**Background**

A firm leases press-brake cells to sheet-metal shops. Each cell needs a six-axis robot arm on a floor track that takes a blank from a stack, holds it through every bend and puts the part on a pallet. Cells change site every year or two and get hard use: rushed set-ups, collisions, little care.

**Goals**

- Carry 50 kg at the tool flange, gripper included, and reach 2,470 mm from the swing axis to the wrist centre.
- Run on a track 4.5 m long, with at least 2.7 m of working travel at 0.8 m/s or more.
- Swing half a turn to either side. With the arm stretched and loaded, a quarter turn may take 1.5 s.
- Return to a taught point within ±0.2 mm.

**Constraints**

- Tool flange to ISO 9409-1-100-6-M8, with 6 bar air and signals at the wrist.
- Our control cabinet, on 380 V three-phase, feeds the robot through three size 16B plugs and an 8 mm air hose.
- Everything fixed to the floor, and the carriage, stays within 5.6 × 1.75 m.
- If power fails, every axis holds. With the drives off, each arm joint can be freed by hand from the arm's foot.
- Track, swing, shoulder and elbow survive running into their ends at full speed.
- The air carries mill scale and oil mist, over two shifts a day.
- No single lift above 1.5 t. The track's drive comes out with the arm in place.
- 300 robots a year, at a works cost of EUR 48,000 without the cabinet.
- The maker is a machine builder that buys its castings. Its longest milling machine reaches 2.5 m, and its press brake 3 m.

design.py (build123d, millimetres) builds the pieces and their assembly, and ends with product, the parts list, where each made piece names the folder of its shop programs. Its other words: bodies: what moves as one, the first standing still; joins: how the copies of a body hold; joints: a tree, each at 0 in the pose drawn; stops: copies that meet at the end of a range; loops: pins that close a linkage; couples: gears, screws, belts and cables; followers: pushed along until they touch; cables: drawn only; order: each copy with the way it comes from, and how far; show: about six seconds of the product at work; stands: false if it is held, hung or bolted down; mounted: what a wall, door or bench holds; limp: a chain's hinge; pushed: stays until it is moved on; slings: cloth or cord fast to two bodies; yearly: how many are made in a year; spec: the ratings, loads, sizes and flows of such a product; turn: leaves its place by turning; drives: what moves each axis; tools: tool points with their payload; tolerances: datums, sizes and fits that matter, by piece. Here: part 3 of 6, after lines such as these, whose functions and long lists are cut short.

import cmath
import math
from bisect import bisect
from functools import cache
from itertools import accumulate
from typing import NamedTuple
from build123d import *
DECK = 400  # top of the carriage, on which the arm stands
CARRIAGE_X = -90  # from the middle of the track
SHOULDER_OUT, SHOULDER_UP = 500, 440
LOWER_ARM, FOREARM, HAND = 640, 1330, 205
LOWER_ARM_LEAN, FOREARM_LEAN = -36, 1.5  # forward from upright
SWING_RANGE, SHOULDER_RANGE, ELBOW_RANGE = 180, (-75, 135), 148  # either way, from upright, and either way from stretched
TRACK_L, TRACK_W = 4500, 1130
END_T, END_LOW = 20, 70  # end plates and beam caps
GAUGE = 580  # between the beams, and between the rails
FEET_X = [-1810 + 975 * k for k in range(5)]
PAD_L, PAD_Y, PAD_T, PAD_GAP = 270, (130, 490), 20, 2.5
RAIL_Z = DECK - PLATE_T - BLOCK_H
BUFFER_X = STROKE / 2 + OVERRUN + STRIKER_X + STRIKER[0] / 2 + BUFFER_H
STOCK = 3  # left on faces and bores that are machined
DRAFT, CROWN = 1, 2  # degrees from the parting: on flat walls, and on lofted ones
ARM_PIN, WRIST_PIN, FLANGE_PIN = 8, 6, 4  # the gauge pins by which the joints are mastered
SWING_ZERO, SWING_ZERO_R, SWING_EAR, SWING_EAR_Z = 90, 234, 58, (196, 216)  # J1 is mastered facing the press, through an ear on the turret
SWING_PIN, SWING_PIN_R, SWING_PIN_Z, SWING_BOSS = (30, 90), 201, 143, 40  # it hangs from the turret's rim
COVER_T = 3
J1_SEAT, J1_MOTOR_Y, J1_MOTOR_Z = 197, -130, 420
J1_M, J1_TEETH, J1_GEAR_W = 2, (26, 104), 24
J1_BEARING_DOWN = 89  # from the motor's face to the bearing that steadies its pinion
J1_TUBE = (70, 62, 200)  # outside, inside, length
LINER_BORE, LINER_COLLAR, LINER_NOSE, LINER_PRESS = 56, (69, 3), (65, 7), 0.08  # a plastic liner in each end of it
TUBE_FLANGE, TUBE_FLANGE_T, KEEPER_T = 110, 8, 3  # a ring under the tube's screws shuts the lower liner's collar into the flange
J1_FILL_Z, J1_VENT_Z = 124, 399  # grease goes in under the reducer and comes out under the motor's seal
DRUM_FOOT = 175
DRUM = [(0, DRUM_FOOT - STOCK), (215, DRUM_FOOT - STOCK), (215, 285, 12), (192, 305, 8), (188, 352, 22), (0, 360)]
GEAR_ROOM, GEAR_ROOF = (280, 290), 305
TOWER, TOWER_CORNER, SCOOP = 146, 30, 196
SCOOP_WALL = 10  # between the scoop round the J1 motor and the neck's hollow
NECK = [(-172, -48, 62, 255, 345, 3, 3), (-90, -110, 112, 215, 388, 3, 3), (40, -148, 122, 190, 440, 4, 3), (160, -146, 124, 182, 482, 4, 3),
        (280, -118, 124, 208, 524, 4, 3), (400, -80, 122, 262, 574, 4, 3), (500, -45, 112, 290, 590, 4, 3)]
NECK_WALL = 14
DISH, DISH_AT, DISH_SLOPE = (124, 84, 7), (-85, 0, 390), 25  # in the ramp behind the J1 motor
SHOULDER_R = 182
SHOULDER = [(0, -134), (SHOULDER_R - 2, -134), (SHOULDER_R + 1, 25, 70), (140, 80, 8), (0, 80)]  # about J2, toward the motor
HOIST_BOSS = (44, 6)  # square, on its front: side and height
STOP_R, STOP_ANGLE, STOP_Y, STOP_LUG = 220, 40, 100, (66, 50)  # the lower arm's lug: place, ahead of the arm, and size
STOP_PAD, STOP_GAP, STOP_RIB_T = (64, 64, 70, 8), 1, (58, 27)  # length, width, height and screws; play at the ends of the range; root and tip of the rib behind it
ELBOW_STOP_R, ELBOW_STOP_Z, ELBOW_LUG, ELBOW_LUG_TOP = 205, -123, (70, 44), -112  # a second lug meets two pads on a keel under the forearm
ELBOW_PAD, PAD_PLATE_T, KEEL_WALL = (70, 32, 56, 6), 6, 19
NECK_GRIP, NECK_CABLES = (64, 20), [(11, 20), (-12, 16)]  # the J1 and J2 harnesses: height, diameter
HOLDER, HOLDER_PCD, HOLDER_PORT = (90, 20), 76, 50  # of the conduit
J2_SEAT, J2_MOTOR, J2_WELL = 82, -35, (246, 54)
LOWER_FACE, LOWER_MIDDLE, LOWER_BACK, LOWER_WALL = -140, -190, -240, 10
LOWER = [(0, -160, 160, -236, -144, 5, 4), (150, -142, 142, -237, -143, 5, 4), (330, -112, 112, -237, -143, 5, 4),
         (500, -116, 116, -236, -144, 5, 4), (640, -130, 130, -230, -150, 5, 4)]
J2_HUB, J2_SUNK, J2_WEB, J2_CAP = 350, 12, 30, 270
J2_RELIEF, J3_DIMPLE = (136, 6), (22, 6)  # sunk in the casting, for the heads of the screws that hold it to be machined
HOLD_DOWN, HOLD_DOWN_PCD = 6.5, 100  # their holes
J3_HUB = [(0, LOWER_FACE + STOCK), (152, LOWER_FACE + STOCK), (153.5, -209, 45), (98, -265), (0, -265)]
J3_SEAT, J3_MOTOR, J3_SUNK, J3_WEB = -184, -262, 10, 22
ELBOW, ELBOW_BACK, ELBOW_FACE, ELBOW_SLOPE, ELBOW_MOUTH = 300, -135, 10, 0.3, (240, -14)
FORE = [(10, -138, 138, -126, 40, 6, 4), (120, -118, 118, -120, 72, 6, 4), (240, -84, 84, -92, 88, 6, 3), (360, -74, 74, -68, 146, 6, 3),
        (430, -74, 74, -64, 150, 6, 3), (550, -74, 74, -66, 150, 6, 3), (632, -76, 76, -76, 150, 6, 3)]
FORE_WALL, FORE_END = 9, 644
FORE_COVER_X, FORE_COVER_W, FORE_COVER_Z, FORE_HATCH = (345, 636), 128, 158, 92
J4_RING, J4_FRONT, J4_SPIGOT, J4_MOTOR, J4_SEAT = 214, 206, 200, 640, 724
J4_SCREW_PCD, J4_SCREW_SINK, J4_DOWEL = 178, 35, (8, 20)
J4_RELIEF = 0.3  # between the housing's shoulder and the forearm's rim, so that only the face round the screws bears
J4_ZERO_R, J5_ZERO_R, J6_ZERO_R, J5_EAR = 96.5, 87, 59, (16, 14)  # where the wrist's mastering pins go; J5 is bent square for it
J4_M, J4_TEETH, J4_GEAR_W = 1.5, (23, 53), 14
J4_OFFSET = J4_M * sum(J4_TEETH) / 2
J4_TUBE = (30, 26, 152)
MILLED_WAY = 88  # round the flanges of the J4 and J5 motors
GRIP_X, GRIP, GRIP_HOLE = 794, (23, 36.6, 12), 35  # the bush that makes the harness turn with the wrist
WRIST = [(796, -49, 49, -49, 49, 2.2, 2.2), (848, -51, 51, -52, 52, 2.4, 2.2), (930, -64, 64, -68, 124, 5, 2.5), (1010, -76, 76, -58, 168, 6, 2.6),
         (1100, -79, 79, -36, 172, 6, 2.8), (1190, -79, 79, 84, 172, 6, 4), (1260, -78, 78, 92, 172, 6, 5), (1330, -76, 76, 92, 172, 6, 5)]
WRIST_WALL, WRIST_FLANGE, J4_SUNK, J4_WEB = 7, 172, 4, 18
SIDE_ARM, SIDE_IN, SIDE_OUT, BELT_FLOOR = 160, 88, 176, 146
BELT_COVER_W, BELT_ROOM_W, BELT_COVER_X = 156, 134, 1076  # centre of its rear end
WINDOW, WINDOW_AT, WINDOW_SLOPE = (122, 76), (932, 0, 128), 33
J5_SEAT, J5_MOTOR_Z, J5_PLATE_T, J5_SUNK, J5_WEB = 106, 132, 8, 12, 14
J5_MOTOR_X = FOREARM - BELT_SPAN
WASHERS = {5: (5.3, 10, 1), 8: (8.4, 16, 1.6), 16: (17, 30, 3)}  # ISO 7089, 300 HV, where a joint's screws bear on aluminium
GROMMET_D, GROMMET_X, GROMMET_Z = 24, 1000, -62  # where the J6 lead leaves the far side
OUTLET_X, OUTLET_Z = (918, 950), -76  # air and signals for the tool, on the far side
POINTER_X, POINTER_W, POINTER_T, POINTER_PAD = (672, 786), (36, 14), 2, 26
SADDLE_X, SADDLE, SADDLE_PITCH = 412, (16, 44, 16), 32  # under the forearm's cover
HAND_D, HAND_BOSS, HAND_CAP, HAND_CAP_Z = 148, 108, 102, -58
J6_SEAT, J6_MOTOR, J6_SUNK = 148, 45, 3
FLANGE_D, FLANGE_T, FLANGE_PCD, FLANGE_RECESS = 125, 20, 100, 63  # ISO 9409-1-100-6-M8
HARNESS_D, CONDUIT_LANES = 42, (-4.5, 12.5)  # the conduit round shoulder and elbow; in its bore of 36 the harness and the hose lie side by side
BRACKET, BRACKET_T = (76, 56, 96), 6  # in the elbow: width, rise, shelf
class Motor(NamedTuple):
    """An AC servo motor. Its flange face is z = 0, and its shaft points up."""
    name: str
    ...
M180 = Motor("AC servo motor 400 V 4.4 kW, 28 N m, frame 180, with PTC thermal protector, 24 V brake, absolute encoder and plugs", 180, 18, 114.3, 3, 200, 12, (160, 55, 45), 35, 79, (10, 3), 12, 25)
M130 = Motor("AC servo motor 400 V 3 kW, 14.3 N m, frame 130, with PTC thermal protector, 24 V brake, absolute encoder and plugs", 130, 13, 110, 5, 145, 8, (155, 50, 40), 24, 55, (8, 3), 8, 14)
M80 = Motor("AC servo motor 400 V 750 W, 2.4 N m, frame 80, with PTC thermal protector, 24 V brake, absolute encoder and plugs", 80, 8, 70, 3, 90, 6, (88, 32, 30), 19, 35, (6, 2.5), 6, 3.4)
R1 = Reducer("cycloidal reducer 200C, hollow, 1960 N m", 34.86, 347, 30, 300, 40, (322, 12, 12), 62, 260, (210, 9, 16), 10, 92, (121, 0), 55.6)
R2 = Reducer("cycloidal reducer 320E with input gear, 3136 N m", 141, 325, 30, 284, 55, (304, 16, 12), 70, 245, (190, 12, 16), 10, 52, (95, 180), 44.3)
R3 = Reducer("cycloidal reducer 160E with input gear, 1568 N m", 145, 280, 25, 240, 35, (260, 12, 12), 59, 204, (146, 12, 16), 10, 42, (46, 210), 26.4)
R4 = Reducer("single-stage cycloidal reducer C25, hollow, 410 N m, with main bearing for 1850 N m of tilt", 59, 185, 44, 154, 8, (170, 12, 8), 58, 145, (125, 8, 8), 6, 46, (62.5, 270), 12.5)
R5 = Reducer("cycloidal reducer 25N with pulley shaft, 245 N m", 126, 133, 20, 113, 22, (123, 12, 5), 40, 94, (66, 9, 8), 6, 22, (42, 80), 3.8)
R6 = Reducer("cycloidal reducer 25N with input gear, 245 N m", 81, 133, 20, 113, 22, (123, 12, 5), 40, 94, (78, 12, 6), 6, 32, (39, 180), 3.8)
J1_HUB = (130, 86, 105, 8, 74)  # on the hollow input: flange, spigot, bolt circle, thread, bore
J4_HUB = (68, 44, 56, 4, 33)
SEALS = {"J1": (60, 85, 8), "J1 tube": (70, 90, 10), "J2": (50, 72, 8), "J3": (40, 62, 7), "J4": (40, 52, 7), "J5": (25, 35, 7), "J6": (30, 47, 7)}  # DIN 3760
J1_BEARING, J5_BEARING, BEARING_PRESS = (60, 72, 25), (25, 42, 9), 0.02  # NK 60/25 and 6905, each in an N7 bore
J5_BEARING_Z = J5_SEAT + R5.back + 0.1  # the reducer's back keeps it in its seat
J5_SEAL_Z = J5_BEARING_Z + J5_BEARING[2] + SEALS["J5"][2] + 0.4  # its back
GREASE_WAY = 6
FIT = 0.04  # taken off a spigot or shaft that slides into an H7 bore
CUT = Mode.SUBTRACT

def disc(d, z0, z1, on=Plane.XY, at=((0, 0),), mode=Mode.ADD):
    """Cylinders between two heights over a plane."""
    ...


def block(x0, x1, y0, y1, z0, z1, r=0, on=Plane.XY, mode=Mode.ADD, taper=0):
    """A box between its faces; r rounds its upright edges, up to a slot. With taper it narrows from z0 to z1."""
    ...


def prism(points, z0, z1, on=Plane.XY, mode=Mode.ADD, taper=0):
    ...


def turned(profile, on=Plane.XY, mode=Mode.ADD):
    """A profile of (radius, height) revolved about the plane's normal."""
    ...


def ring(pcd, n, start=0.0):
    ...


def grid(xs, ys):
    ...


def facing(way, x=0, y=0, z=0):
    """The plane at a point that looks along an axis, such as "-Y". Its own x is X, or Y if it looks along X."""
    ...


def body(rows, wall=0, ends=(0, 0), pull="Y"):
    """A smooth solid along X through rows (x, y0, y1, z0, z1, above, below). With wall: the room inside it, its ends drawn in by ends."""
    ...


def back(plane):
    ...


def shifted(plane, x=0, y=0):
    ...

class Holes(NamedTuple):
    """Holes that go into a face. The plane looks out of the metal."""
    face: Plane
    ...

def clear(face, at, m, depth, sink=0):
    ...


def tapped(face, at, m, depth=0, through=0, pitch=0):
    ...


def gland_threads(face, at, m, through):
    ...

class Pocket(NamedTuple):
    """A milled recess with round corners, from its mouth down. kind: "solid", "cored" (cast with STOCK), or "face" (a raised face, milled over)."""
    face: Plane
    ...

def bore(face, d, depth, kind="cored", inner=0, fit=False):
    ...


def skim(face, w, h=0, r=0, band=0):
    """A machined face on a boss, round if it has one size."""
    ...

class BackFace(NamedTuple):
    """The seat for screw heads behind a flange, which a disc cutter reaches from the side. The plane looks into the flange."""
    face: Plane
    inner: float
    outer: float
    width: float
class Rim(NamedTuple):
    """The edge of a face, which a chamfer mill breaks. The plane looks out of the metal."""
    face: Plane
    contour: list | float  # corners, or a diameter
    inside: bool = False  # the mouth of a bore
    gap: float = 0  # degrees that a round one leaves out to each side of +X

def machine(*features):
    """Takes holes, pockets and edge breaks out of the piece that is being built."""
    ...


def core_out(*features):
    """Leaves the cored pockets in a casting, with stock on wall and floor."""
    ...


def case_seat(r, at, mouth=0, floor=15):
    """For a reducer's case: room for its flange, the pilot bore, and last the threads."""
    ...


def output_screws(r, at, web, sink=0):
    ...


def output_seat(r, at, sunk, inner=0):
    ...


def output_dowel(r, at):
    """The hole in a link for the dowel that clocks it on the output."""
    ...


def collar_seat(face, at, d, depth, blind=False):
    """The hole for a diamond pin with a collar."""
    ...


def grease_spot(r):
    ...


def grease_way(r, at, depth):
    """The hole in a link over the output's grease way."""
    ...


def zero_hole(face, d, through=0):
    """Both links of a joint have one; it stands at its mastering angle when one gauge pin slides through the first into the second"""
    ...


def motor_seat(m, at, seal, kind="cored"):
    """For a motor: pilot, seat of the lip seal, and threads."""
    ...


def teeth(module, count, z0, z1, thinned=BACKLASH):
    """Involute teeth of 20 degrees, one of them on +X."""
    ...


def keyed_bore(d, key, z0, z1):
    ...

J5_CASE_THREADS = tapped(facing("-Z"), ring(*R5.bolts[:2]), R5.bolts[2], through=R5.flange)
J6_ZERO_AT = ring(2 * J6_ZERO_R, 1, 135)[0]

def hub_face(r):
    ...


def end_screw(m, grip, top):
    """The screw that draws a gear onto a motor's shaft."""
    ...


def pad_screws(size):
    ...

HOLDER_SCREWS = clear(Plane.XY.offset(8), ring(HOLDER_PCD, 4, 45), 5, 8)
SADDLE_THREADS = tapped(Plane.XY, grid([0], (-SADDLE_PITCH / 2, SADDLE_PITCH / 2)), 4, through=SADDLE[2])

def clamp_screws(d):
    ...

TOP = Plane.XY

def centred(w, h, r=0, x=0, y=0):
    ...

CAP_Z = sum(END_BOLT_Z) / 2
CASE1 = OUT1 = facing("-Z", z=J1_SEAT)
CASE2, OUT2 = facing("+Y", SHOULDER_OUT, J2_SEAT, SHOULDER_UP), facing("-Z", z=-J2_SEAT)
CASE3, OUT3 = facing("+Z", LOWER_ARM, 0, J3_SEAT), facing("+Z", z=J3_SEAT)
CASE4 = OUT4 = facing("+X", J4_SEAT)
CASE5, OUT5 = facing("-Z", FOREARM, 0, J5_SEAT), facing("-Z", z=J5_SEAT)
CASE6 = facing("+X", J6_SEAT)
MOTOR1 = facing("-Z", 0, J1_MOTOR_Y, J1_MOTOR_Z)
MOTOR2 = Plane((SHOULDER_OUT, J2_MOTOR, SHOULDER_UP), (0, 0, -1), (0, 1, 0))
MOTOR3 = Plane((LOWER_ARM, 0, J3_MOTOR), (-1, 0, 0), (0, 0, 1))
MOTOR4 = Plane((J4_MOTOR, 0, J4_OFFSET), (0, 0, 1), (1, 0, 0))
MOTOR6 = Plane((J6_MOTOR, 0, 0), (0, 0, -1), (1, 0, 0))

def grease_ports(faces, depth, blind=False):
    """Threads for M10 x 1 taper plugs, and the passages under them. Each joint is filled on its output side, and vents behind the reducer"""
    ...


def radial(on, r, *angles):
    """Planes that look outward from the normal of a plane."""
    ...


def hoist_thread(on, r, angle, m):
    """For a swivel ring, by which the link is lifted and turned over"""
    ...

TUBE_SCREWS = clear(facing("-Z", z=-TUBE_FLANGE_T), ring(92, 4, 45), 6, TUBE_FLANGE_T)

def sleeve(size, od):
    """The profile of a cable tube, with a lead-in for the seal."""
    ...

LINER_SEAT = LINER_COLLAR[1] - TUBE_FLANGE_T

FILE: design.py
J1_TUBE_PROFILE = [(J1_TUBE[1] / 2, LINER_SEAT), (J1_TUBE[0] / 2, LINER_SEAT), (J1_TUBE[0] / 2, -TUBE_FLANGE_T), (TUBE_FLANGE / 2, -TUBE_FLANGE_T), (TUBE_FLANGE / 2, 0),
                   *sleeve(J1_TUBE, J1_TUBE[0] - FIT)[1:]]
J4_TUBE_PROFILE = sleeve(J4_TUBE, J4_TUBE[0] - FIT)
# the liner's collar lies on the tube's end at z = 0, and its mouth is rounded
LINER_R, LINER_L = (J1_TUBE[1] + LINER_PRESS) / 2, (J1_TUBE[2] - LINER_SEAT) / 2 - 0.5
LINER_PROFILE = [(LINER_BORE / 2 + 0.5, -LINER_L), (LINER_R - 0.6, -LINER_L), (LINER_R, 2 - LINER_L), (LINER_R, 0), (LINER_COLLAR[0] / 2, 0),
                 (LINER_COLLAR[0] / 2, LINER_COLLAR[1]), (LINER_NOSE[0] / 2, LINER_COLLAR[1]), (LINER_NOSE[0] / 2, LINER_NOSE[1]), (LINER_BORE / 2, LINER_NOSE[1], 4), (LINER_BORE / 2, 1.5 - LINER_L)]
KEEPER_SCREWS, KEEPER_HOLE = clear(TOP.offset(KEEPER_T), TUBE_SCREWS.at, 6, KEEPER_T), Holes(TOP.offset(KEEPER_T), [(0, 0)], LINER_NOSE[0] + 0.6, KEEPER_T)


@cache
def make_liner_keeper():
    with BuildPart() as keeper:
        disc(TUBE_FLANGE, 0, KEEPER_T)
        machine(KEEPER_HOLE, KEEPER_SCREWS)
    return keeper.part


@cache
def make_j1_tube_liner():
    with BuildPart() as liner:
        turned(LINER_PROFILE)
    return liner.part


@cache
def make_j1_cable_tube():
    with BuildPart() as pipe:
        turned(J1_TUBE_PROFILE)
        machine(TUBE_SCREWS)
    return pipe.part


@cache
def make_j4_cable_tube():
    with BuildPart() as pipe:
        turned(J4_TUBE_PROFILE)
    return pipe.part


# ---------------------------------------------------------------- turret
NECK_SLOT = Plane((250, -100, 438), (math.cos(math.radians(30)), 0, math.sin(math.radians(30))), (0, -1, 0))
NECK_PORT, HARNESS_PORT, SHOULDER_AXIS = facing("-Y", 292, -84, 322), facing("+Y", 240, 128, 285), facing("-Y", SHOULDER_OUT, 0, SHOULDER_UP)
DISH_FACE = Plane(Pos(*DISH_AT) * Rot(0, -DISH_SLOPE, 0))
SLOPE = math.tan(math.radians(DRAFT))


def pad_seat(at, side, r, off, z, lean=0):
    """The face for a pad, which looks at a lug that stands on the X axis of a plane."""
    return Plane(at.from_local_coords((r, side * off, z)), at.x_dir, at.y_dir * -side - at.z_dir * lean)


def pad_threads(seats, size):
    return [tapped(seat, pad_screws(size).at, size[3]) for seat in seats]


# where the lower arm's lug stands at each end of its range, and on which side of it the rib with the buffer is
STOP_ENDS = [(Plane(SHOULDER_AXIS.location * Rot(0, 0, 90 - lean - STOP_ANGLE)), side) for lean, side in zip(SHOULDER_RANGE, (1, -1))]
STOP_OFF = STOP_LUG[1] / 2 + (STOP_Y + LOWER_MIDDLE) * SLOPE + STOP_GAP + STOP_PAD[2]
STOP_SEATS = [pad_seat(at, side, STOP_R, STOP_OFF, -STOP_Y, SLOPE) for at, side in STOP_ENDS]
SWING_PIN_SEAT = bore(facing("-Z", 0, -SWING_PIN_R, DRUM_FOOT), SWING_PIN[0] - BEARING_PRESS, SWING_PIN_Z + SWING_PIN[1] - DRUM_FOOT, "solid", fit=True)
SWING_EAR_AT = ring(2 * SWING_ZERO_R, 1, SWING_EAR)[0]
FOOT_RIM_GAP, WELL_RIM_GAP = 7, 40  # the chamfer mill lifts at the pin's boss, and where the neck rises over the J2 motor's well
TUBE_SEAL, J1_SEAL_DEPTH = facing("-Z", z=GEAR_ROOM[1] - 4), M130.spigot + SEALS["J1"][2] + 2
TURRET_PORTS = [*radial(TOP.offset(262), DRUM[1][0], 195), *radial(SHOULDER_AXIS.offset(-17), SHOULDER_R + 0.5, 90, 270)]
TOWER_R, TUBE_SEAL_DEPTH = 92, SEALS["J1 tube"][2] + 1
J1_VENT = radial(facing("+Z", 0, J1_MOTOR_Y, J1_VENT_Z), TOWER_R + 0.5, -20)
J1_BEARING_SEAT = bore(back(MOTOR1).offset(-J1_BEARING_DOWN), J1_BEARING[1] - BEARING_PRESS, J1_BEARING[2], inner=62, fit=True)

TURRET_CUTS = [skim(facing("-Z", z=DRUM_FOOT), 2 * SWING_PIN_R + SWING_BOSS + 4, band=52), *case_seat(R1, CASE1, J1_SEAT - DRUM_FOOT), SWING_PIN_SEAT, skim(TUBE_SEAL, 116, band=26),
               bore(TUBE_SEAL, SEALS["J1 tube"][1], TUBE_SEAL_DEPTH, inner=66, fit=True),
               bore(TUBE_SEAL.offset(-TUBE_SEAL_DEPTH), J1_TUBE[0] + 8, GEAR_ROOF + 3 - TUBE_SEAL.origin.Z - TUBE_SEAL_DEPTH, inner=66),
               skim(back(MOTOR1), TOWER + 8, TOWER + 8, 34, 46), *motor_seat(M130, MOTOR1, SEALS["J1"]),
               bore(back(MOTOR1).offset(-J1_SEAL_DEPTH), J1_BEARING[1] + 2, J1_BEARING_DOWN - J1_SEAL_DEPTH, inner=62),
               J1_BEARING_SEAT, *case_seat(R2, CASE2, -SHOULDER[0][1] - J2_SEAT), bore(back(MOTOR2).offset(J2_WELL[1]), *J2_WELL, inner=100),
               *motor_seat(M180, MOTOR2, SEALS["J2"]), *grease_ports(TURRET_PORTS, 85), *grease_ports(J1_VENT, 60), *pad_threads(STOP_SEATS, STOP_PAD),
               bore(NECK_PORT.offset(42), NECK_GRIP[0], 42, inner=50), skim(HARNESS_PORT, HOLDER[0] + 12, band=26), tapped(HARNESS_PORT, HOLDER_SCREWS.at, 5),
               zero_hole(facing("+Z", *SWING_EAR_AT, SWING_EAR_Z[1]), ARM_PIN, SWING_EAR_Z[1] - SWING_EAR_Z[0]), zero_hole(*radial(SHOULDER_AXIS.offset(-STOP_Y), SHOULDER_R, 90 - STOP_ANGLE), ARM_PIN),
               hoist_thread(TOP.offset(255), DRUM[1][0], 160, 16), hoist_thread(SHOULDER_AXIS.offset(HOIST_BOSS[0] / 2), SHOULDER_R + HOIST_BOSS[1], 0, 16),
               Rim(facing("-Z", z=DRUM_FOOT).rotated((0, 0, -90)), 2 * DRUM[1][0], gap=FOOT_RIM_GAP), Rim(back(MOTOR1), centred(TOWER, TOWER, TOWER_CORNER)),
               Rim(back(SHOULDER_AXIS.offset(SHOULDER[1][1])), 2 * SHOULDER[1][0]), Rim(SHOULDER_AXIS.offset(SHOULDER[-1][1]).rotated((0, 180, 0)), J2_WELL[0], True, WELL_RIM_GAP)]


@cache
def turret_outside():
    with BuildPart() as turret:
        turned(DRUM)
        prism([(132, 400), (134, 304, 10), (230, 299), (230, 400)], -230, 230, facing("+X"), CUT)  # room for the lower arm while its buffer gives
        add(body(NECK))
        turned(SHOULDER, SHOULDER_AXIS)
        disc(SCOOP, J1_MOTOR_Z - 4, 700, at=[(0, J1_MOTOR_Y)], mode=CUT)
        turned([(0, 272), (62, 272), (66, 340), (TOWER_R, 385, 20), (TOWER_R, J1_MOTOR_Z - 6), (0, J1_MOTOR_Z - 6)], facing("+Z", 0, J1_MOTOR_Y))
        block(-TOWER / 2, TOWER / 2, J1_MOTOR_Y - TOWER / 2, J1_MOTOR_Y + TOWER / 2, J1_MOTOR_Z - 24, J1_MOTOR_Z + STOCK, TOWER_CORNER)
        turned([(0, -50), (HOLDER[0] / 2 + 4, -50), (HOLDER[0] / 2 + 2, STOCK), (0, STOCK)], HARNESS_PORT)
        for at, side in STOP_ENDS:
            face, tip = STOP_OFF - STOP_Y * SLOPE, STOP_R + STOP_PAD[0] / 2 + 5
            rib = [(100, face), (tip, face, 3), (tip, face + STOP_RIB_T[1], 8), (100, face + STOP_RIB_T[0])]
            prism([(x, side * y, *r) for x, y, *r in rib], 0, -STOP_Y - STOP_PAD[1] / 2, at, taper=DRAFT)
        block(-SWING_BOSS / 2, SWING_BOSS / 2, DRUM_FOOT - STOCK, 265, SWING_PIN_R, SWING_PIN_R + SWING_BOSS / 2, 6, facing("-Y"), taper=DRAFT)
        block(SWING_EAR_AT[0] - 14, SWING_EAR_AT[0] + 14, -SWING_EAR_Z[1], -SWING_EAR_Z[0], SWING_EAR_AT[1] - 45, SWING_EAR_AT[1] + 10, 4, facing("+Y"), taper=DRAFT)
        block(SHOULDER_R - 30, SHOULDER_R + HOIST_BOSS[1], -HOIST_BOSS[0] / 2, HOIST_BOSS[0] / 2, 0, HOIST_BOSS[0], 4, SHOULDER_AXIS, taper=DRAFT)
    return turret.part


@cache
def turret_casting():
    with BuildPart() as room:
        add(body(NECK, NECK_WALL, (NECK_WALL, 60)))
        disc(2 * DRUM[1][0] - 24, 100, GEAR_ROOF, mode=CUT)
        disc(112, 100, J1_MOTOR_Z - 30, at=[(0, J1_MOTOR_Y)], mode=CUT)
        disc(TOWER + 24, J1_MOTOR_Z - 30, J1_MOTOR_Z - 1, at=[(0, J1_MOTOR_Y)], mode=CUT)
        disc(SCOOP + 2 * SCOOP_WALL, J1_MOTOR_Z - 14, 700, at=[(0, J1_MOTOR_Y)], mode=CUT)
        disc(2 * SHOULDER_R - 16, -200, 200, SHOULDER_AXIS, mode=CUT)
        disc(NECK_GRIP[0] + 20, -6, 60, NECK_PORT, mode=CUT)
    with BuildPart() as turret:
        add(turret_outside())
        add(room.part, mode=CUT)
        turned([(0, 200), (GEAR_ROOM[0] / 2, 200), (GEAR_ROOM[0] / 2, GEAR_ROOM[1], 10), (61, GEAR_ROOM[1], 4), (55, GEAR_ROOM[1] - 4 - STOCK), (0, GEAR_ROOM[1] - 4 - STOCK)], mode=CUT)
        disc(J1_BEARING[1] - 5, 236, J1_MOTOR_Z + 5, at=[(0, J1_MOTOR_Y)], mode=CUT)
        disc(J1_TUBE[0] + 2, 270, GEAR_ROOF + 20, mode=CUT)
        turned([(0, -40), (134, -40), (134, 2, 16), (29, 2), (29, 50), (0, 50)], SHOULDER_AXIS, CUT)  # grease room and way for the input gear
        block(-52, 52, -20, 20, -20, 80, 20, NECK_SLOT, CUT)
        block(-DISH[0] / 2, DISH[0] / 2, -DISH[1] / 2, DISH[1] / 2, -DISH[2], 10, 30, DISH_FACE, CUT)
        disc(NECK_GRIP[0] - 10, -10, 60, NECK_PORT, mode=CUT)
        disc(HOLDER_PORT, -50, 10, HARNESS_PORT, mode=CUT)
        core_out(*TURRET_CUTS)
    return turret.part


@cache
def make_turret():
    with BuildPart() as turret:
        add(turret_casting())
        machine(*TURRET_CUTS)
    return turret.part


def gear_screws(hub, width):
    return clear(TOP.offset(width), ring(hub[2], 6), hub[3], width)


def centre_gear(module, count, width, hub):
    teeth(module, count, 0, width)
    disc(hub[1], 0, width, mode=CUT)
    machine(gear_screws(hub, width))


@cache
def make_j1_centre_gear():
    with BuildPart() as gear:
        centre_gear(J1_M, J1_TEETH[1], J1_GEAR_W, J1_HUB)
    return gear.part


@cache
def make_j4_centre_gear():
    with BuildPart() as gear:
        centre_gear(J4_M, J4_TEETH[1], J4_GEAR_W, J4_HUB)
    return gear.part


class Pinion(NamedTuple):
    """A pinion on a shank that fits over a motor's shaft, in the motor's frame."""
    motor: Motor
    module: float
    count: int
    shank: float
    journal: float  # where the shank ends
    neck: float
    start: float  # of the teeth
    end: float

    def profile(self):
        low, high, r = self.motor.spigot + 1, self.journal, self.shank / 2
        return [(0, low), (r, low), (r, high - 2), (r - 1, high), (self.neck / 2, high), (self.neck / 2, self.start), (0, self.start)]

    def mouth(self):
        """The diameter and end of the relief in front of the keyway."""
        return self.motor.shaft + 2 * self.motor.key[1] + 2, self.motor.spigot + 11

    def screw(self):
        m = self.motor
        return end_screw(m, self.end - m.reach - m.end_screw - 1, self.end)


CHIP_ROOM = 2.5  # behind a blind keyway
J1_TEETH_Z = J1_MOTOR_Z - J1_SEAT + hub_face(R1)
J4_TEETH_Z = J4_SEAT - J4_MOTOR + hub_face(R4)
J1_PINION = Pinion(M130, J1_M, J1_TEETH[0], SEALS["J1"][0], J1_BEARING_DOWN + J1_BEARING[2] + 3, 40, J1_TEETH_Z - J1_GEAR_W - 1, J1_TEETH_Z + 1)
J4_PINION = Pinion(M80, J4_M, J4_TEETH[0], SEALS["J4"][0], M80.reach + 4, 22, J4_TEETH_Z - J4_GEAR_W - 1, J4_TEETH_Z + 1)


def motor_pinion(p):
    turned(p.profile())
    teeth(p.module, p.count, p.start, p.end)
    disc(p.motor.shaft, 0, p.motor.reach, mode=CUT)
    disc(p.mouth()[0], 0, p.mouth()[1], mode=CUT)
    keyed_bore(p.motor.shaft, p.motor.key, 0, p.motor.reach - CHIP_ROOM)
    machine(p.screw())


@cache
def make_j1_pinion():
    with BuildPart() as pinion:
        motor_pinion(J1_PINION)
    return pinion.part


@cache
def make_j4_pinion():
    with BuildPart() as pinion:
        motor_pinion(J4_PINION)
    return pinion.part


# ---------------------------------------------------------------- lower arm; from here on X runs along the link and Z along its pitch axis, toward the covers
J2_OUT_SCREWS = output_screws(R2, OUT2, J2_WEB)
HUB_FACE = facing("-Z", z=LOWER_BACK)
HUB_CAP_SCREWS = clear(TOP.offset(COVER_T), ring(J2_CAP - 18, 6), 5, COVER_T)
LOWER_CLAMPS = [facing("-Z", 235, 0, LOWER_BACK - 4), facing("-Z", 420, 0, LOWER_BACK - 4)]
J2_FILL, J3_PORTS = [shifted(J2_OUT_SCREWS.face, *grease_spot(R2)[0])], [facing("-Z", LOWER_ARM, y, J3_MOTOR + J3_DIMPLE[1]) for y in (-82, 82)]
J3_MIDDLE = facing("+Z", LOWER_ARM, 0, LOWER_MIDDLE)
CLAMP_BOSS, CORE_WINDOW, CORE_HOLE = centred(36, HARNESS_D + 36, 10), centred(32, 40, 10, 468, 52), (70, 328)  # the last: diameter, place
HOLD_DOWNS = Holes(J2_OUT_SCREWS.face, ring(HOLD_DOWN_PCD, 4, 45), HOLD_DOWN, J2_WEB - J2_RELIEF[1])
LOWER_CUTS = [skim(facing("+Z", z=LOWER_FACE), 296, band=30), output_seat(R2, OUT2, J2_SUNK, J2_RELIEF[0] - 4),
              skim(facing("+Z", LOWER_ARM, 0, LOWER_FACE), 312, band=18), *case_seat(R3, CASE3, LOWER_FACE - J3_SEAT),
              skim(HUB_FACE, J2_CAP + 14, band=30), bore(HUB_FACE, 232, J2_OUT_SCREWS.face.origin.Z - LOWER_BACK, inner=J2_RELIEF[0] - 4), J2_OUT_SCREWS, tapped(HUB_FACE, HUB_CAP_SCREWS.at, 5),
              skim(back(MOTOR3), 214, band=56), *motor_seat(M130, MOTOR3, SEALS["J3"]),
              *(cut for face in LOWER_CLAMPS for cut in (skim(face, 44, HARNESS_D + 44, 12), tapped(face, clamp_screws(HARNESS_D).at, 6, 13))),
              *grease_ports(J3_PORTS, 38 - J3_DIMPLE[1]), *grease_ports(J2_FILL, J2_WEB), output_dowel(R2, OUT2),
              zero_hole(*radial(TOP.offset(-STOP_Y), STOP_R + STOP_LUG[0] / 2, -STOP_ANGLE), ARM_PIN, STOP_LUG[0]),
              zero_hole(*radial(facing("+Z", LOWER_ARM, 0, ELBOW_STOP_Z), ELBOW_STOP_R + ELBOW_LUG[0] / 2, 180), ARM_PIN, ELBOW_LUG[0]),
              hoist_thread(TOP.offset(-180), J2_HUB / 2, -105, 12), hoist_thread(J3_MIDDLE.offset(-6), J3_HUB[2][0], -75, 12)]


def stop_lugs(mode):
    """Of shoulder and elbow. Their roots stand into the arm's hollow."""
    for end in (STOP_PAD[1] / 2 - STOP_Y - 2, LOWER_MIDDLE - LOWER_WALL):
        prism(centred(*STOP_LUG, 5, STOP_R), LOWER_MIDDLE, end, TOP.rotated((0, 0, -STOP_ANGLE)), mode, DRAFT)
    prism(centred(*ELBOW_LUG, 5, LOWER_ARM - ELBOW_STOP_R), LOWER_FACE - 2 * LOWER_WALL, ELBOW_LUG_TOP, mode=mode, taper=DRAFT)


@cache
def lower_arm_outside():
    with BuildPart() as arm:
        add(body(LOWER, pull="Z"))
        turned([(0, LOWER_FACE + STOCK), (142, LOWER_FACE + STOCK), (146, LOWER_FACE - 1), (J2_HUB / 2 - 1.2, LOWER_FACE - 1, 10), (J2_HUB / 2, -202, 30),
                (J2_CAP / 2 + 2, LOWER_BACK - STOCK), (0, LOWER_BACK - STOCK)])
        turned(J3_HUB, facing("+Z", LOWER_ARM))
        for face in J3_PORTS:
            turned([(0, 0), (J3_DIMPLE[0] / 2 - 1, 0, 2), (J3_DIMPLE[0] / 2, J3_DIMPLE[1] + STOCK), (0, J3_DIMPLE[1] + STOCK)], face, CUT)
        for face in LOWER_CLAMPS:
            prism(CLAMP_BOSS, -16, STOCK, face, taper=DRAFT)
        stop_lugs(Mode.ADD)
    return arm.part


@cache
def lower_arm_casting():
    with BuildPart() as room:
        add(body(LOWER, LOWER_WALL, pull="Z"))
        disc(J2_HUB - 64, -300, -100, mode=CUT)
        disc(2 * J3_HUB[1][0] - 4, -300, -100, at=[(LOWER_ARM, 0)], mode=CUT)
        for face in LOWER_CLAMPS:
            prism(CLAMP_BOSS, -24, 0, face, CUT)
        stop_lugs(CUT)
    with BuildPart() as arm:
        add(lower_arm_outside())
        add(room.part, mode=CUT)
        turned([(0, -215), (100, -215), (100, -234, 8), (23, -234), (23, -270), (0, -270)], facing("+Z", LOWER_ARM), CUT)  # grease room and way for the input gear
        prism(CORE_WINDOW, -170, -120, mode=CUT)
        disc(CORE_HOLE[0], -260, -200, at=[(CORE_HOLE[1], 0)], mode=CUT)
        core_out(*LOWER_CUTS)
        disc(J2_RELIEF[0], -1, 2 * STOCK, J2_OUT_SCREWS.face, mode=CUT)
        disc(J2_RELIEF[0], J2_RELIEF[1] - J2_WEB, -J2_WEB - 2 * STOCK, J2_OUT_SCREWS.face, mode=CUT)
    return arm.part


@cache
def make_lower_arm():
    with BuildPart() as arm:
        add(lower_arm_casting())
        machine(*LOWER_CUTS, HOLD_DOWNS)
    return arm.part


@cache
def make_hub_cap():
    with BuildPart() as cap:
        disc(J2_CAP, 0, COVER_T)
        machine(HUB_CAP_SCREWS)
    return cap.part


# ---------------------------------------------------------------- forearm
J3_OUT_SCREWS = output_screws(R3, OUT3, J3_WEB)
ELBOW_FLOOR = J3_OUT_SCREWS.face
BRACKET_SCREWS = clear(TOP.offset(BRACKET_T), [(-14, -18), (-14, 18)], 6, BRACKET_T)
FORE_COVER_FACE, FORE_END_FACE = TOP.offset(FORE_COVER_Z), facing("+X", FORE_END)
FORE_COVER = [(FORE_COVER_X[0], -FORE_COVER_W / 2, FORE_COVER_W / 2 - 1), (FORE_COVER_X[1], -FORE_COVER_W / 2, 4), (FORE_COVER_X[1], FORE_COVER_W / 2, 4), (FORE_COVER_X[0], FORE_COVER_W / 2, FORE_COVER_W / 2 - 1)]
FORE_PAD = [(x + 2 * (1 if x > 500 else -1), y + math.copysign(2, y), r + 2) for x, y, r in FORE_COVER]
FORE_COVER_SCREWS = clear(TOP.offset(COVER_T), [(FORE_COVER_X[0] + 9, 0), (FORE_COVER_X[1] - 9, 0), *grid((410, 515, 620), (-55, 55))], 4, COVER_T)
SADDLE_SCREWS = clear(facing("+Z", SADDLE_X, 0, COVER_T), SADDLE_THREADS.at, 4, COVER_T)
RING_SCREWS = clear(CASE4, ring(J4_SCREW_PCD, 12, 105)[1:-1], 8, J4_SEAT - J4_MOTOR, J4_SCREW_SINK)._replace(sink_d=WASHERS[8][1] + 1)  # none where the motor stands
RING_DOWEL = facing("+X", J4_MOTOR, 0, -J4_SCREW_PCD / 2)
J3_FILL = [shifted(ELBOW_FLOOR, *grease_spot(R3)[0])]
# where the lower arm's elbow lug stands at each end of the range, and on which side of it the keel is
ELBOW_ENDS = [(TOP.rotated((0, 0, side * (ELBOW_RANGE - 180))), side) for side in (1, -1)]
ELBOW_OFF = ELBOW_LUG[1] / 2 + (LOWER_FACE - 2 * LOWER_WALL - ELBOW_STOP_Z + ELBOW_PAD[1] / 2) * SLOPE + STOP_GAP + ELBOW_PAD[2]
ELBOW_SEATS = [pad_seat(at, side, ELBOW_STOP_R, ELBOW_OFF, ELBOW_STOP_Z) for at, side in ELBOW_ENDS]
FORE_CUTS = [skim(facing("-Z", z=ELBOW_BACK), ELBOW - 6, band=50), output_seat(R3, OUT3, J3_SUNK),
             skim(ELBOW_FLOOR, 178), J3_OUT_SCREWS, output_dowel(R3, OUT3), tapped(ELBOW_FLOOR, BRACKET_SCREWS.at, 6), *grease_ports(J3_FILL, J3_WEB),
             zero_hole(*radial(TOP.offset(ELBOW_STOP_Z), ELBOW / 2 + 1, 180), ARM_PIN), *pad_threads(ELBOW_SEATS, ELBOW_PAD), collar_seat(RING_DOWEL, (0, 0), J4_DOWEL[0], J4_DOWEL[1] / 2 + 3, True),
             skim(shifted(FORE_COVER_FACE, sum(FORE_COVER_X) / 2), FORE_COVER_X[1] - FORE_COVER_X[0] + 16, FORE_COVER_W + 16, 12, 50), tapped(FORE_COVER_FACE, FORE_COVER_SCREWS.at, 4, 9),
             skim(FORE_END_FACE, J4_RING + 8, band=16), bore(FORE_END_FACE, J4_SPIGOT, FORE_END - J4_MOTOR, fit=True), tapped(facing("+X", J4_MOTOR), RING_SCREWS.at, 8, 22),
             Pocket(facing("+X", J4_MOTOR, 0, J4_OFFSET), MILLED_WAY, MILLED_WAY, 17, 18, "cored", 12), Rim(FORE_COVER_FACE, FORE_PAD), Rim(FORE_END_FACE, J4_RING)]


def elbow_slope(drop):
    """All that lies above the elbow's slanted face."""
    for side in (-160, 160):
        prism([*((x, ELBOW_FACE + ELBOW_SLOPE * x - drop - 2) for x in (-200, 234 + drop)), (252 + drop, 300), (-200, 300)], side, 0, facing("-Y"), CUT, DRAFT)


@cache
def keel(wall=0):
    """A wedge between the seats of the elbow's pads, which runs out along the forearm. With wall: the room inside it."""
    seat, low, end = ELBOW_SEATS[1].offset(-wall), ELBOW_STOP_Z - ELBOW_PAD[1] / 2 - 1, FORE[3][0] - 30
    (x0, y0, _), (x1, y1, _) = (seat.from_local_coords((side * (ELBOW_PAD[0] / 2 + 2), 0)) for side in (-1, 1))
    half, floor = [(x0, y0), (x1, y1), (end, y1 - 20)], FORE_WALL * bool(wall)
    with BuildPart() as wedge:
        for side in (-1, 1):
            prism([(x0 + 1, -60), (x0 + 1, low + floor, 4), (x1 + 4 - wall / 2, low + floor, 10), (end - wall, -60)], 0, side * (y1 + 1), facing("-Y"), taper=DRAFT)
        prism([*half, *((x, -y) for x, y in half[::-1])], low, -60, mode=Mode.INTERSECT)
    return wedge.part


@cache
def forearm_outside():
    with BuildPart() as arm:
        add(body(FORE))
        add(keel())
        turned([(0, ELBOW_BACK - STOCK), (ELBOW / 2 - 8, ELBOW_BACK - STOCK), (ELBOW / 2, ELBOW_BACK + 6, 8), (ELBOW / 2, 100), (0, 100)])
        elbow_slope(0)
        prism(FORE_PAD, FORE_COVER_Z - 46, FORE_COVER_Z + STOCK)
        turned([(0, 560), (58, 560), (J4_RING / 2, 622, 10), (J4_RING / 2, FORE_END + STOCK), (0, FORE_END + STOCK)], facing("+X"))
        block(-54, 54, 80, 118, 600, FORE_END - 1, 10, facing("+X"))  # wall over the J4 motor
    return arm.part


@cache
def forearm_casting():
    floor = ELBOW_FLOOR.origin.Z
    with BuildPart() as room:
        add(body(FORE, FORE_WALL, (0, 22)))
        block(-50, 330, -200, 200, -200, floor - 4, mode=CUT)
        turned([(0, floor - 4), (ELBOW / 2 - 12, floor - 4, 16), (ELBOW / 2 - 12, 100), (0, 100)])
        disc(176, floor - 10, floor + STOCK, mode=CUT)
        add(keel(KEEL_WALL))
        elbow_slope(FORE_WALL + 1)
        block(300, 700, -100, 100, FORE_COVER_Z - 22, 300, mode=CUT)
    with BuildPart() as arm:
        add(forearm_outside())
        add(room.part, mode=CUT)
        disc(ELBOW_MOUTH[0], -70, 100, at=[(ELBOW_MOUTH[1], 0)], mode=CUT)
        block(FORE_COVER_X[0] + 20, FORE_COVER_X[1] - 32, -FORE_HATCH / 2, FORE_HATCH / 2, 100, 200, 40, mode=CUT)
        block(-40, 40, -56, J4_OFFSET, 590, 660, 17, facing("+X"), CUT)  # way for the cables
        prism(centred(MILLED_WAY + 4, MILLED_WAY + 4, 17, 0, J4_OFFSET), 590, J4_MOTOR - 14, facing("+X"), CUT)  # and behind the J4 motor's flange
        core_out(*FORE_CUTS)
    return arm.part


@cache
def make_forearm():
    with BuildPart() as arm:
        add(forearm_casting())
        machine(*FORE_CUTS)
    return arm.part


@cache
def make_forearm_cover():
    with BuildPart() as cover:
        prism(FORE_COVER, 0, COVER_T)
        machine(FORE_COVER_SCREWS, SADDLE_SCREWS)
    return cover.part


BRACKET_FOOT, BRACKET_WEB = 30, 10
BRACKET_THREADS = tapped(facing("+Z", 58, 0, BRACKET[1] + BRACKET_T), clamp_screws(HARNESS_D).at, 6, through=BRACKET_T)


@cache
def make_harness_bracket():
    (width, rise, shelf), t = BRACKET, BRACKET_T
    with BuildPart() as bracket:
        prism([(-BRACKET_FOOT, 0), (BRACKET_WEB + t, 0, 2 * t), (BRACKET_WEB + t, rise, t), (shelf, rise), (shelf, rise + t), (BRACKET_WEB, rise + t, 2 * t), (BRACKET_WEB, t, t), (-BRACKET_FOOT, t)], -width / 2, width / 2, facing("-Y"))
        machine(BRACKET_SCREWS, BRACKET_THREADS)
    return bracket.part


J4_ROOM = J4_SEAT - 46
J4_PROFILE = [(J4_TUBE[0] / 2, J4_MOTOR), (J4_SPIGOT / 2 - 1, J4_MOTOR), ((J4_SPIGOT - FIT) / 2, J4_MOTOR + 1), ((J4_SPIGOT - FIT) / 2, FORE_END + J4_RELIEF), (J4_RING / 2, FORE_END + J4_RELIEF),
              (J4_RING / 2, J4_SEAT - 30), (J4_FRONT / 2, J4_SEAT - 26), (J4_FRONT / 2, J4_SEAT - 1), (J4_FRONT / 2 - 1, J4_SEAT),
              (R4.pilot / 2 + 0.6, J4_SEAT), (R4.pilot / 2, J4_SEAT - 0.6), (R4.pilot / 2, J4_ROOM), (J4_TUBE[0] / 2 + 0.6, J4_ROOM), (J4_TUBE[0] / 2, J4_ROOM - 0.6)]
J4_PORTS = radial(facing("+X", J4_ROOM + 5.5), J4_RING / 2 + 0.5, 240, 300)
POINTER_FACE = facing("+Z", POINTER_X[0] + 9, 0, J4_RING / 2 - POINTER_T)
POINTER = [(POINTER_X[k] - POINTER_FACE.origin.X, side * POINTER_W[k] / 2, 3) for k, side in ((0, -1), (1, -1), (1, 1), (0, 1))]
POINTER_SCREWS = clear(TOP.offset(POINTER_T), [(0, -10), (0, 10)], 3, POINTER_T)
J4_CUTS = [case_seat(R4, CASE4)[1]._replace(depth=3 * R4.bolts[2]), RING_SCREWS, *motor_seat(M80, MOTOR4, SEALS["J4"], "solid"), bore(back(MOTOR4).offset(-12), SEALS["J4"][0] + 2, J4_ROOM - J4_MOTOR - 11, "solid"),
           *grease_ports(J4_PORTS, 38), zero_hole(shifted(CASE4, J4_ZERO_R), WRIST_PIN), Holes(back(RING_DOWEL), [(0, 0)], J4_DOWEL[0], J4_DOWEL[1] / 2 + 3, "ream", True),
           skim(POINTER_FACE, 34, 66, 11), tapped(POINTER_FACE, POINTER_SCREWS.at, 3, 8)]


@cache
def make_j4_pointer():
    with BuildPart() as pointer:
        prism(POINTER, 0, POINTER_T)
        machine(POINTER_SCREWS)
    return pointer.part


@cache
def make_j4_housing():
    with BuildPart() as housing:
        turned(J4_PROFILE, facing("+X"))
        machine(*J4_CUTS)
    return housing.part


# ---------------------------------------------------------------- wrist
J4_OUT_SCREWS = output_screws(R4, OUT4, J4_WEB)
WRIST_ROOT = J4_SEAT + R4.out - J4_SUNK
BELT_MIDDLE, BELT_LONG = (BELT_COVER_X + FOREARM) / 2, FOREARM - BELT_COVER_X
BELT_FACE = facing("+Z", BELT_MIDDLE, 0, SIDE_OUT)
BELT_COVER = centred(BELT_LONG + BELT_COVER_W, BELT_COVER_W, BELT_COVER_W / 2)
BELT_COVER_RIM = Rim(TOP.offset(COVER_T), BELT_COVER)
BELT_COVER_SCREWS = clear(TOP.offset(COVER_T), [*grid((-BELT_LONG / 4 - 10, BELT_LONG / 4 + 10), (-73, 73)), (-BELT_LONG / 2 - 73, 0), *((BELT_LONG / 2 + x, y) for x, y in (ring(146, 8)[1], ring(146, 8)[-1]))], 4, COVER_T)
WINDOW_FACE = Plane(WINDOW_AT, (math.cos(math.radians(WINDOW_SLOPE)), 0, math.sin(math.radians(WINDOW_SLOPE))), (-math.sin(math.radians(WINDOW_SLOPE)), 0, math.cos(math.radians(WINDOW_SLOPE))))
WINDOW_DEPTH = 7
WINDOW_SCREWS = clear(TOP.offset(COVER_T), [(-52, 0), (52, 0)], 4, COVER_T)
MOTOR_PLATE_X, MOTOR_PLATE_W, MOTOR_WAY = (BELT_COVER_X - 59, 1150), 118, 86
MOTOR_PLATE_SCREWS = Holes(TOP.offset(J5_PLATE_T), [*grid([1088], (-51, 51)), *grid([1124], (-32, 32))], 8, J5_PLATE_T)  # wide, so that the plate slides 1.5 mm either way to tension the belt
J4_FILL = radial(J4_OUT_SCREWS.face.offset(-J4_WEB / 2), WRIST_FLANGE / 2 + 0.5, R4.grease[1])
J5_VENT_Z = (J5_SEAT + R5.back + 2 + BELT_FLOOR) / 2  # in the floor of the belt room, which stays dry
J5_PORTS = radial(facing("+Z", FOREARM, 0, J5_VENT_Z), SIDE_ARM / 2 + 0.5, -45)
J5_CASE_SCREWS = clear(facing("+Z", FOREARM, 0, BELT_FLOOR), J5_CASE_THREADS.at, R5.bolts[2], BELT_FLOOR - J5_SEAT)
J5_BEARING_TOP = J5_BEARING_Z + J5_BEARING[2]
TOOL_BOSS, OUTLET_FACE = facing("+Y", 945, 80, -6), facing("-Z", sum(OUTLET_X) / 2, 0, OUTLET_Z)
OUTLET_THREADS = gland_threads(facing("-Z", z=OUTLET_Z), grid(OUTLET_X, [0]), 16, 21)

WRIST_CUTS = [skim(facing("-X", WRIST_ROOT), WRIST_FLANGE + 50, band=44), output_seat(R4, OUT4, J4_SUNK, 30), bore(facing("-X", WRIST_ROOT + J4_SUNK), SEALS["J6"][1], 8, inner=30, fit=True), J4_OUT_SCREWS,
              *case_seat(R5, CASE5, J5_SEAT - SIDE_IN, 40)[:-1],
              skim(BELT_FACE, BELT_LONG + SIDE_ARM + 8, SIDE_ARM + 8, band=26), Pocket(BELT_FACE, BELT_LONG + BELT_ROOM_W, BELT_ROOM_W, BELT_ROOM_W / 2, SIDE_OUT - BELT_FLOOR, "cored", BELT_ROOM_W / 2),
              Pocket(facing("+Z", sum(MOTOR_PLATE_X) / 2 + 0.5, 0, BELT_FLOOR), MOTOR_PLATE_X[1] - MOTOR_PLATE_X[0] + 7, MOTOR_PLATE_W + 4, MOTOR_PLATE_W / 2 + 2, BELT_FLOOR - J5_MOTOR_Z, "cored", 45),
              Pocket(facing("+Z", J5_MOTOR_X, 0, BELT_FLOOR), MILLED_WAY + 4, MILLED_WAY, 17, 34, "cored", 12),
              bore(CASE5.offset(-R5.back - 2), J5_BEARING[1] - BEARING_PRESS, J5_BEARING_TOP - J5_SEAT - R5.back - 2, inner=20, fit=True),
              bore(facing("-Z", FOREARM, 0, J5_BEARING_TOP), SEALS["J5"][1], J5_SEAL_Z - J5_BEARING_TOP, inner=20, fit=True),
              bore(facing("+Z", FOREARM, 0, BELT_FLOOR), 30, 6, inner=20), *grease_ports(J5_PORTS, SIDE_ARM / 2 - R5.grease[0] + 5, True),
              Holes(CASE5.offset(-R5.back - 2), ring(2 * R5.grease[0], 1, 45), GREASE_WAY, BELT_FLOOR - J5_VENT_Z, blind=True),
              *grease_ports(J4_FILL, WRIST_FLANGE / 2 - R4.grease[0] + 5, True), grease_way(R4, OUT4, J4_WEB / 2),
              BackFace(back(J4_OUT_SCREWS.face), R4.out_bolts[0] - WASHERS[8][1] - 2, WRIST_FLANGE + 4, 5), output_dowel(R4, OUT4),
              zero_hole(facing("-X", WRIST_ROOT + 6, J4_ZERO_R), WRIST_PIN, 14), zero_hole(facing("-Z", FOREARM, J5_ZERO_R, SIDE_IN), WRIST_PIN, J5_EAR[1]),
              tapped(TOOL_BOSS, [(0, 0)], 8, 11), skim(OUTLET_FACE, 74, 42, 12), OUTLET_THREADS,
              J5_CASE_SCREWS, tapped(TOP.offset(J5_MOTOR_Z), MOTOR_PLATE_SCREWS.at, 5, 11.5), tapped(BELT_FACE, BELT_COVER_SCREWS.at, 4, 9),
              Pocket(WINDOW_FACE.offset(2), WINDOW[0] + 1, WINDOW[1] + 1, WINDOW[1] / 2 + 0.5, WINDOW_DEPTH + 2, "cored", 20), tapped(WINDOW_FACE.offset(-WINDOW_DEPTH), WINDOW_SCREWS.at, 4, 9),
              Rim(facing("-X", WRIST_ROOT), WRIST_FLANGE), Rim(BELT_FACE, centred(BELT_LONG + SIDE_ARM, SIDE_ARM, SIDE_ARM / 2)), Rim(facing("-Z", FOREARM, 0, SIDE_IN), R5.od + 5, True)]


@cache
def wrist_housing_outside():
    side, flange = SIDE_ARM / 2, J4_OUT_SCREWS.face.origin.X + STOCK
    with BuildPart() as housing:
        add(body(WRIST))
        block(BELT_COVER_X - side, FOREARM + side, -side, side, SIDE_OUT - 42, SIDE_OUT + STOCK, side)
        turned([(0, SIDE_IN), (side - 1, SIDE_IN, 5), (side - 1, SIDE_OUT - 40), (0, SIDE_OUT - 40)], facing("+Z", FOREARM))
        turned([(0, WRIST_ROOT - STOCK), (WRIST_FLANGE / 2, WRIST_ROOT - STOCK), (WRIST_FLANGE / 2, flange, 4), (0, flange)], facing("+X"))
        block(76, J4_ZERO_R + 7, -12, 12, WRIST_ROOT + 6, WRIST_ROOT + 20, 4, facing("+X"))  # lug
        block(-POINTER_PAD / 2, POINTER_PAD / 2, 76, J4_FRONT / 2, WRIST_ROOT + 2, WRIST_ROOT + 20, 4, facing("+X"))  # pad under the pointer
        block(-J5_EAR[0] / 2, J5_EAR[0] / 2, -J5_EAR[1], 0, side - 8, J5_ZERO_R + J5_EAR[0] / 2, 3, facing("+Y", FOREARM, 0, SIDE_IN), taper=DRAFT)
        turned([(0, -40), (14, -40), (13, 0), (0, 0)], TOOL_BOSS)  # for the clip of a tool's cable
        block(-33, 33, -17, 17, -26, STOCK, 17, OUTLET_FACE)
        block(-WINDOW[0] / 2 - 8, WINDOW[0] / 2 + 8, -WINDOW[1] / 2 - 8, WINDOW[1] / 2 + 8, -20, 2, WINDOW[1] / 2 + 8, WINDOW_FACE)
    return housing.part


@cache
def wrist_housing_casting():
    with BuildPart() as room:
        add(body(WRIST, WRIST_WALL, (10, 0)))
        prism([(1014, 200), (1014, J5_MOTOR_Z - 16), (1165, J5_MOTOR_Z - 16, 6), (1165, BELT_FLOOR - 9, 8), (1252, BELT_FLOOR - 9, 8), (1252, -100), (1400, -100), (1400, 200)], -100, 100, facing("-Y"), CUT)
        disc(SIDE_ARM, J5_MOTOR_Z - 16, 200, at=[(BELT_COVER_X, 0)], mode=CUT)
        block(984, 1020, -22, 22, J5_MOTOR_Z + 6, 200, mode=CUT)
        block(-WINDOW[0] / 2 - 6, WINDOW[0] / 2 + 6, -WINDOW[1] / 2 - 6, WINDOW[1] / 2 + 6, -14, 20, WINDOW[1] / 2 + 6, WINDOW_FACE, CUT)
        disc(11, -20, 0, WINDOW_FACE, WINDOW_SCREWS.at, CUT)
    with BuildPart() as housing:
        add(wrist_housing_outside())
        add(room.part, mode=CUT)
        disc(GRIP_HOLE, 760, 815, facing("+X"), mode=CUT)
        block(-46, 46, -WINDOW[1] / 2 + 7, WINDOW[1] / 2 - 7, -30, 10, 26, WINDOW_FACE, CUT)
        disc(30 - 2 * STOCK, 110, 160, at=[(FOREARM, 0)], mode=CUT)
        disc(GROMMET_D, -90, -20, at=[(GROMMET_X, 0)], mode=CUT)
        core_out(*WRIST_CUTS)
    return housing.part


@cache
def make_wrist_housing():
    with BuildPart() as housing:
        add(wrist_housing_casting())
        machine(*WRIST_CUTS)
    return housing.part


@cache
def make_belt_cover():
    with BuildPart() as cover:
        prism(BELT_COVER, 0, COVER_T)
        machine(BELT_COVER_SCREWS, BELT_COVER_RIM)
    return cover.part


@cache
def make_window_cover():
    with BuildPart() as cover:
        block(-WINDOW[0] / 2, WINDOW[0] / 2, -WINDOW[1] / 2, WINDOW[1] / 2, 0, COVER_T, WINDOW[1] / 2)
        machine(WINDOW_SCREWS)
    return cover.part


MOTOR_PLATE_CUTS = [bore(facing("+Z", J5_MOTOR_X, 0, J5_PLATE_T), M80.pilot, J5_PLATE_T + 0.5, "solid", 60, fit=True), tapped(facing("+Z", J5_MOTOR_X, 0, J5_PLATE_T), ring(M80.pcd, 4, 45), M80.screw, through=J5_PLATE_T),
                    MOTOR_PLATE_SCREWS]


@cache
def make_j5_motor_plate():
    with BuildPart() as plate:
        block(*MOTOR_PLATE_X, -MOTOR_PLATE_W / 2, MOTOR_PLATE_W / 2, 0, J5_PLATE_T, MOTOR_PLATE_W / 2)
        machine(*MOTOR_PLATE_CUTS)
    return plate.part


J5_OUT_SCREWS = output_screws(R5, OUT5, J5_WEB)
HAND_SIDE, HAND_CAP_FACE = J5_SEAT - R5.out + J5_SUNK, facing("-Z", z=HAND_CAP_Z)
HAND_CAP_SCREWS = clear(TOP.offset(COVER_T), ring(93, 4, 45), 3, COVER_T)
J6_PORTS = radial(facing("+X", 95), HAND_D / 2 + 0.5, 180, 270)
J5_FILL = radial(J5_OUT_SCREWS.face.offset(-J5_WEB / 2), HAND_BOSS / 2 + 0.5, R5.grease[1])
HAND_CUTS = [skim(TOP.offset(HAND_SIDE), HAND_BOSS + 6, band=14), output_seat(R5, OUT5, J5_SUNK),
             skim(HAND_CAP_FACE, HAND_CAP + 4, band=14), bore(facing("-Z", z=32), 84, J5_OUT_SCREWS.face.origin.Z - 32), J5_OUT_SCREWS, tapped(HAND_CAP_FACE, HAND_CAP_SCREWS.at, 3, 7),
             skim(CASE6, HAND_D + 6, band=26), *case_seat(R6, CASE6),
             skim(back(MOTOR6), MOTOR_WAY - 3, MOTOR_WAY - 3, 13), *motor_seat(M80, MOTOR6, SEALS["J6"]), *grease_ports(J6_PORTS, 28),
             output_dowel(R5, OUT5), zero_hole(facing("+Z", J5_ZERO_R, 0, HAND_D / 2), WRIST_PIN), grease_way(R5, OUT5, J5_WEB / 2), *grease_ports(J5_FILL, 18, True)]


@cache
def wrist_body_outside():
    r = HAND_D / 2
    with BuildPart() as hand:
        turned([(0, -r), (r, -r, r - 6), (r, J6_SEAT + STOCK), (0, J6_SEAT + STOCK)], facing("+X"))
        block(-60, 60, -60, 60, -100, HAND_CAP_Z - STOCK, 60, mode=CUT)
        disc(HAND_CAP + 22, -100, HAND_CAP_Z - 2, mode=CUT)
        disc(HAND_BOSS, 20, HAND_SIDE + STOCK)
        disc(HAND_CAP, HAND_CAP_Z - STOCK, -20)
    return hand.part


@cache
def wrist_body_casting():
    with BuildPart() as hand:
        add(wrist_body_outside())
        block(-MOTOR_WAY / 2, MOTOR_WAY / 2, -MOTOR_WAY / 2, MOTOR_WAY / 2, -100, J6_MOTOR - STOCK, 14, facing("+X"), CUT)
        disc(84, -100, -30, mode=CUT)
        turned([(0, 30), (17, 30), (17, 68), (52, 68, 8), (52, 130), (0, 130)], facing("+X"), CUT)  # grease room and way for the input gear
        core_out(*HAND_CUTS)
    return hand.part


@cache
def make_wrist_body():
    with BuildPart() as hand:
        add(wrist_body_casting())
        machine(*HAND_CUTS)
    return hand.part


@cache
def make_wrist_cap():
    with BuildPart() as cap:
        disc(HAND_CAP, 0, COVER_T)
        machine(HAND_CAP_SCREWS)
    return cap.part


# the tool flange stands on z = 0, where it lies over the output's rim
FLANGE_PROFILE = [(0, J6_SUNK), (R6.out_d / 2, J6_SUNK), (R6.out_d / 2, 0.6), (R6.out_d / 2 + 0.6, 0), (FLANGE_D / 2 - 1, 0), (FLANGE_D / 2, 1), (FLANGE_D / 2, FLANGE_T - 1), (FLANGE_D / 2 - 1, FLANGE_T),
                  (FLANGE_RECESS / 2 + 0.6, FLANGE_T), (FLANGE_RECESS / 2, FLANGE_T - 0.6), (FLANGE_RECESS / 2, FLANGE_T - 6), (0, FLANGE_T - 6)]
J6_OUT_SCREWS = output_screws(R6, TOP.offset(J6_SUNK - R6.out), FLANGE_T - J6_SUNK, 7)
J6_FILL = radial(TOP.offset(FLANGE_T / 2), FLANGE_D / 2 + 0.5, R6.grease[1])
FLANGE_CUTS = [J6_OUT_SCREWS._replace(depth=FLANGE_T - J6_SUNK), tapped(TOP.offset(FLANGE_T), ring(FLANGE_PCD, 6, 30), 8, 12), Holes(TOP.offset(FLANGE_T), ring(FLANGE_PCD, 1), 8, 10, "ream", True),
               output_dowel(R6, TOP.offset(J6_SUNK - R6.out)), zero_hole(facing("+Z", *J6_ZERO_AT, FLANGE_T), FLANGE_PIN, FLANGE_T),
               *grease_ports(J6_FILL, FLANGE_D / 2 - R6.grease[0] + 5, True), grease_way(R6, TOP.offset(J6_SUNK - R6.out), FLANGE_T / 2 - J6_SUNK)]


@cache
def make_tool_flange():
    with BuildPart() as flange:
        turned(FLANGE_PROFILE)
        machine(*FLANGE_CUTS)
    return flange.part


# ---------------------------------------------------------------- places
def link(start, lean):
    return Plane(start, (math.sin(math.radians(lean)), 0, math.cos(math.radians(lean))), (0, -1, 0)).location


def point(place, x=0, y=0, z=0):
    return list((place * Pos(x, y, z)).position)


def way(place, x=0, y=0, z=0):
    return list((place * Pos(x, y, z)).position - place.position)


ARM = Pos(CARRIAGE_X, 0, DECK)
LOW = link(point(ARM, SHOULDER_OUT, 0, SHOULDER_UP), LOWER_ARM_LEAN)
FOR = link(point(LOW, LOWER_ARM), FOREARM_LEAN)
HND = FOR * Pos(FOREARM, 0, 0)
HALF_TURNS = [Rot(0, 0, 0), Rot(0, 0, 180)]
FEET = [Pos(x, 0, 0) * side for x in FEET_X for side in HALF_TURNS]
FOOT_Z = PAD_T + PAD_GAP
ENDS = [side * facing("+X", TRACK_L / 2 - END_T).location for side in HALF_TURNS]
CAPS = [end * Pos(0, CAP_Z, -END_T) * turn for end in ENDS for turn in HALF_TURNS]
BUFFER_PLATES = [side * facing("+X", BUFFER_X).location for side in HALF_TURNS]
RAILS = [Pos(0, y, RAIL_Z) for y in (-GAUGE / 2, GAUGE / 2)]
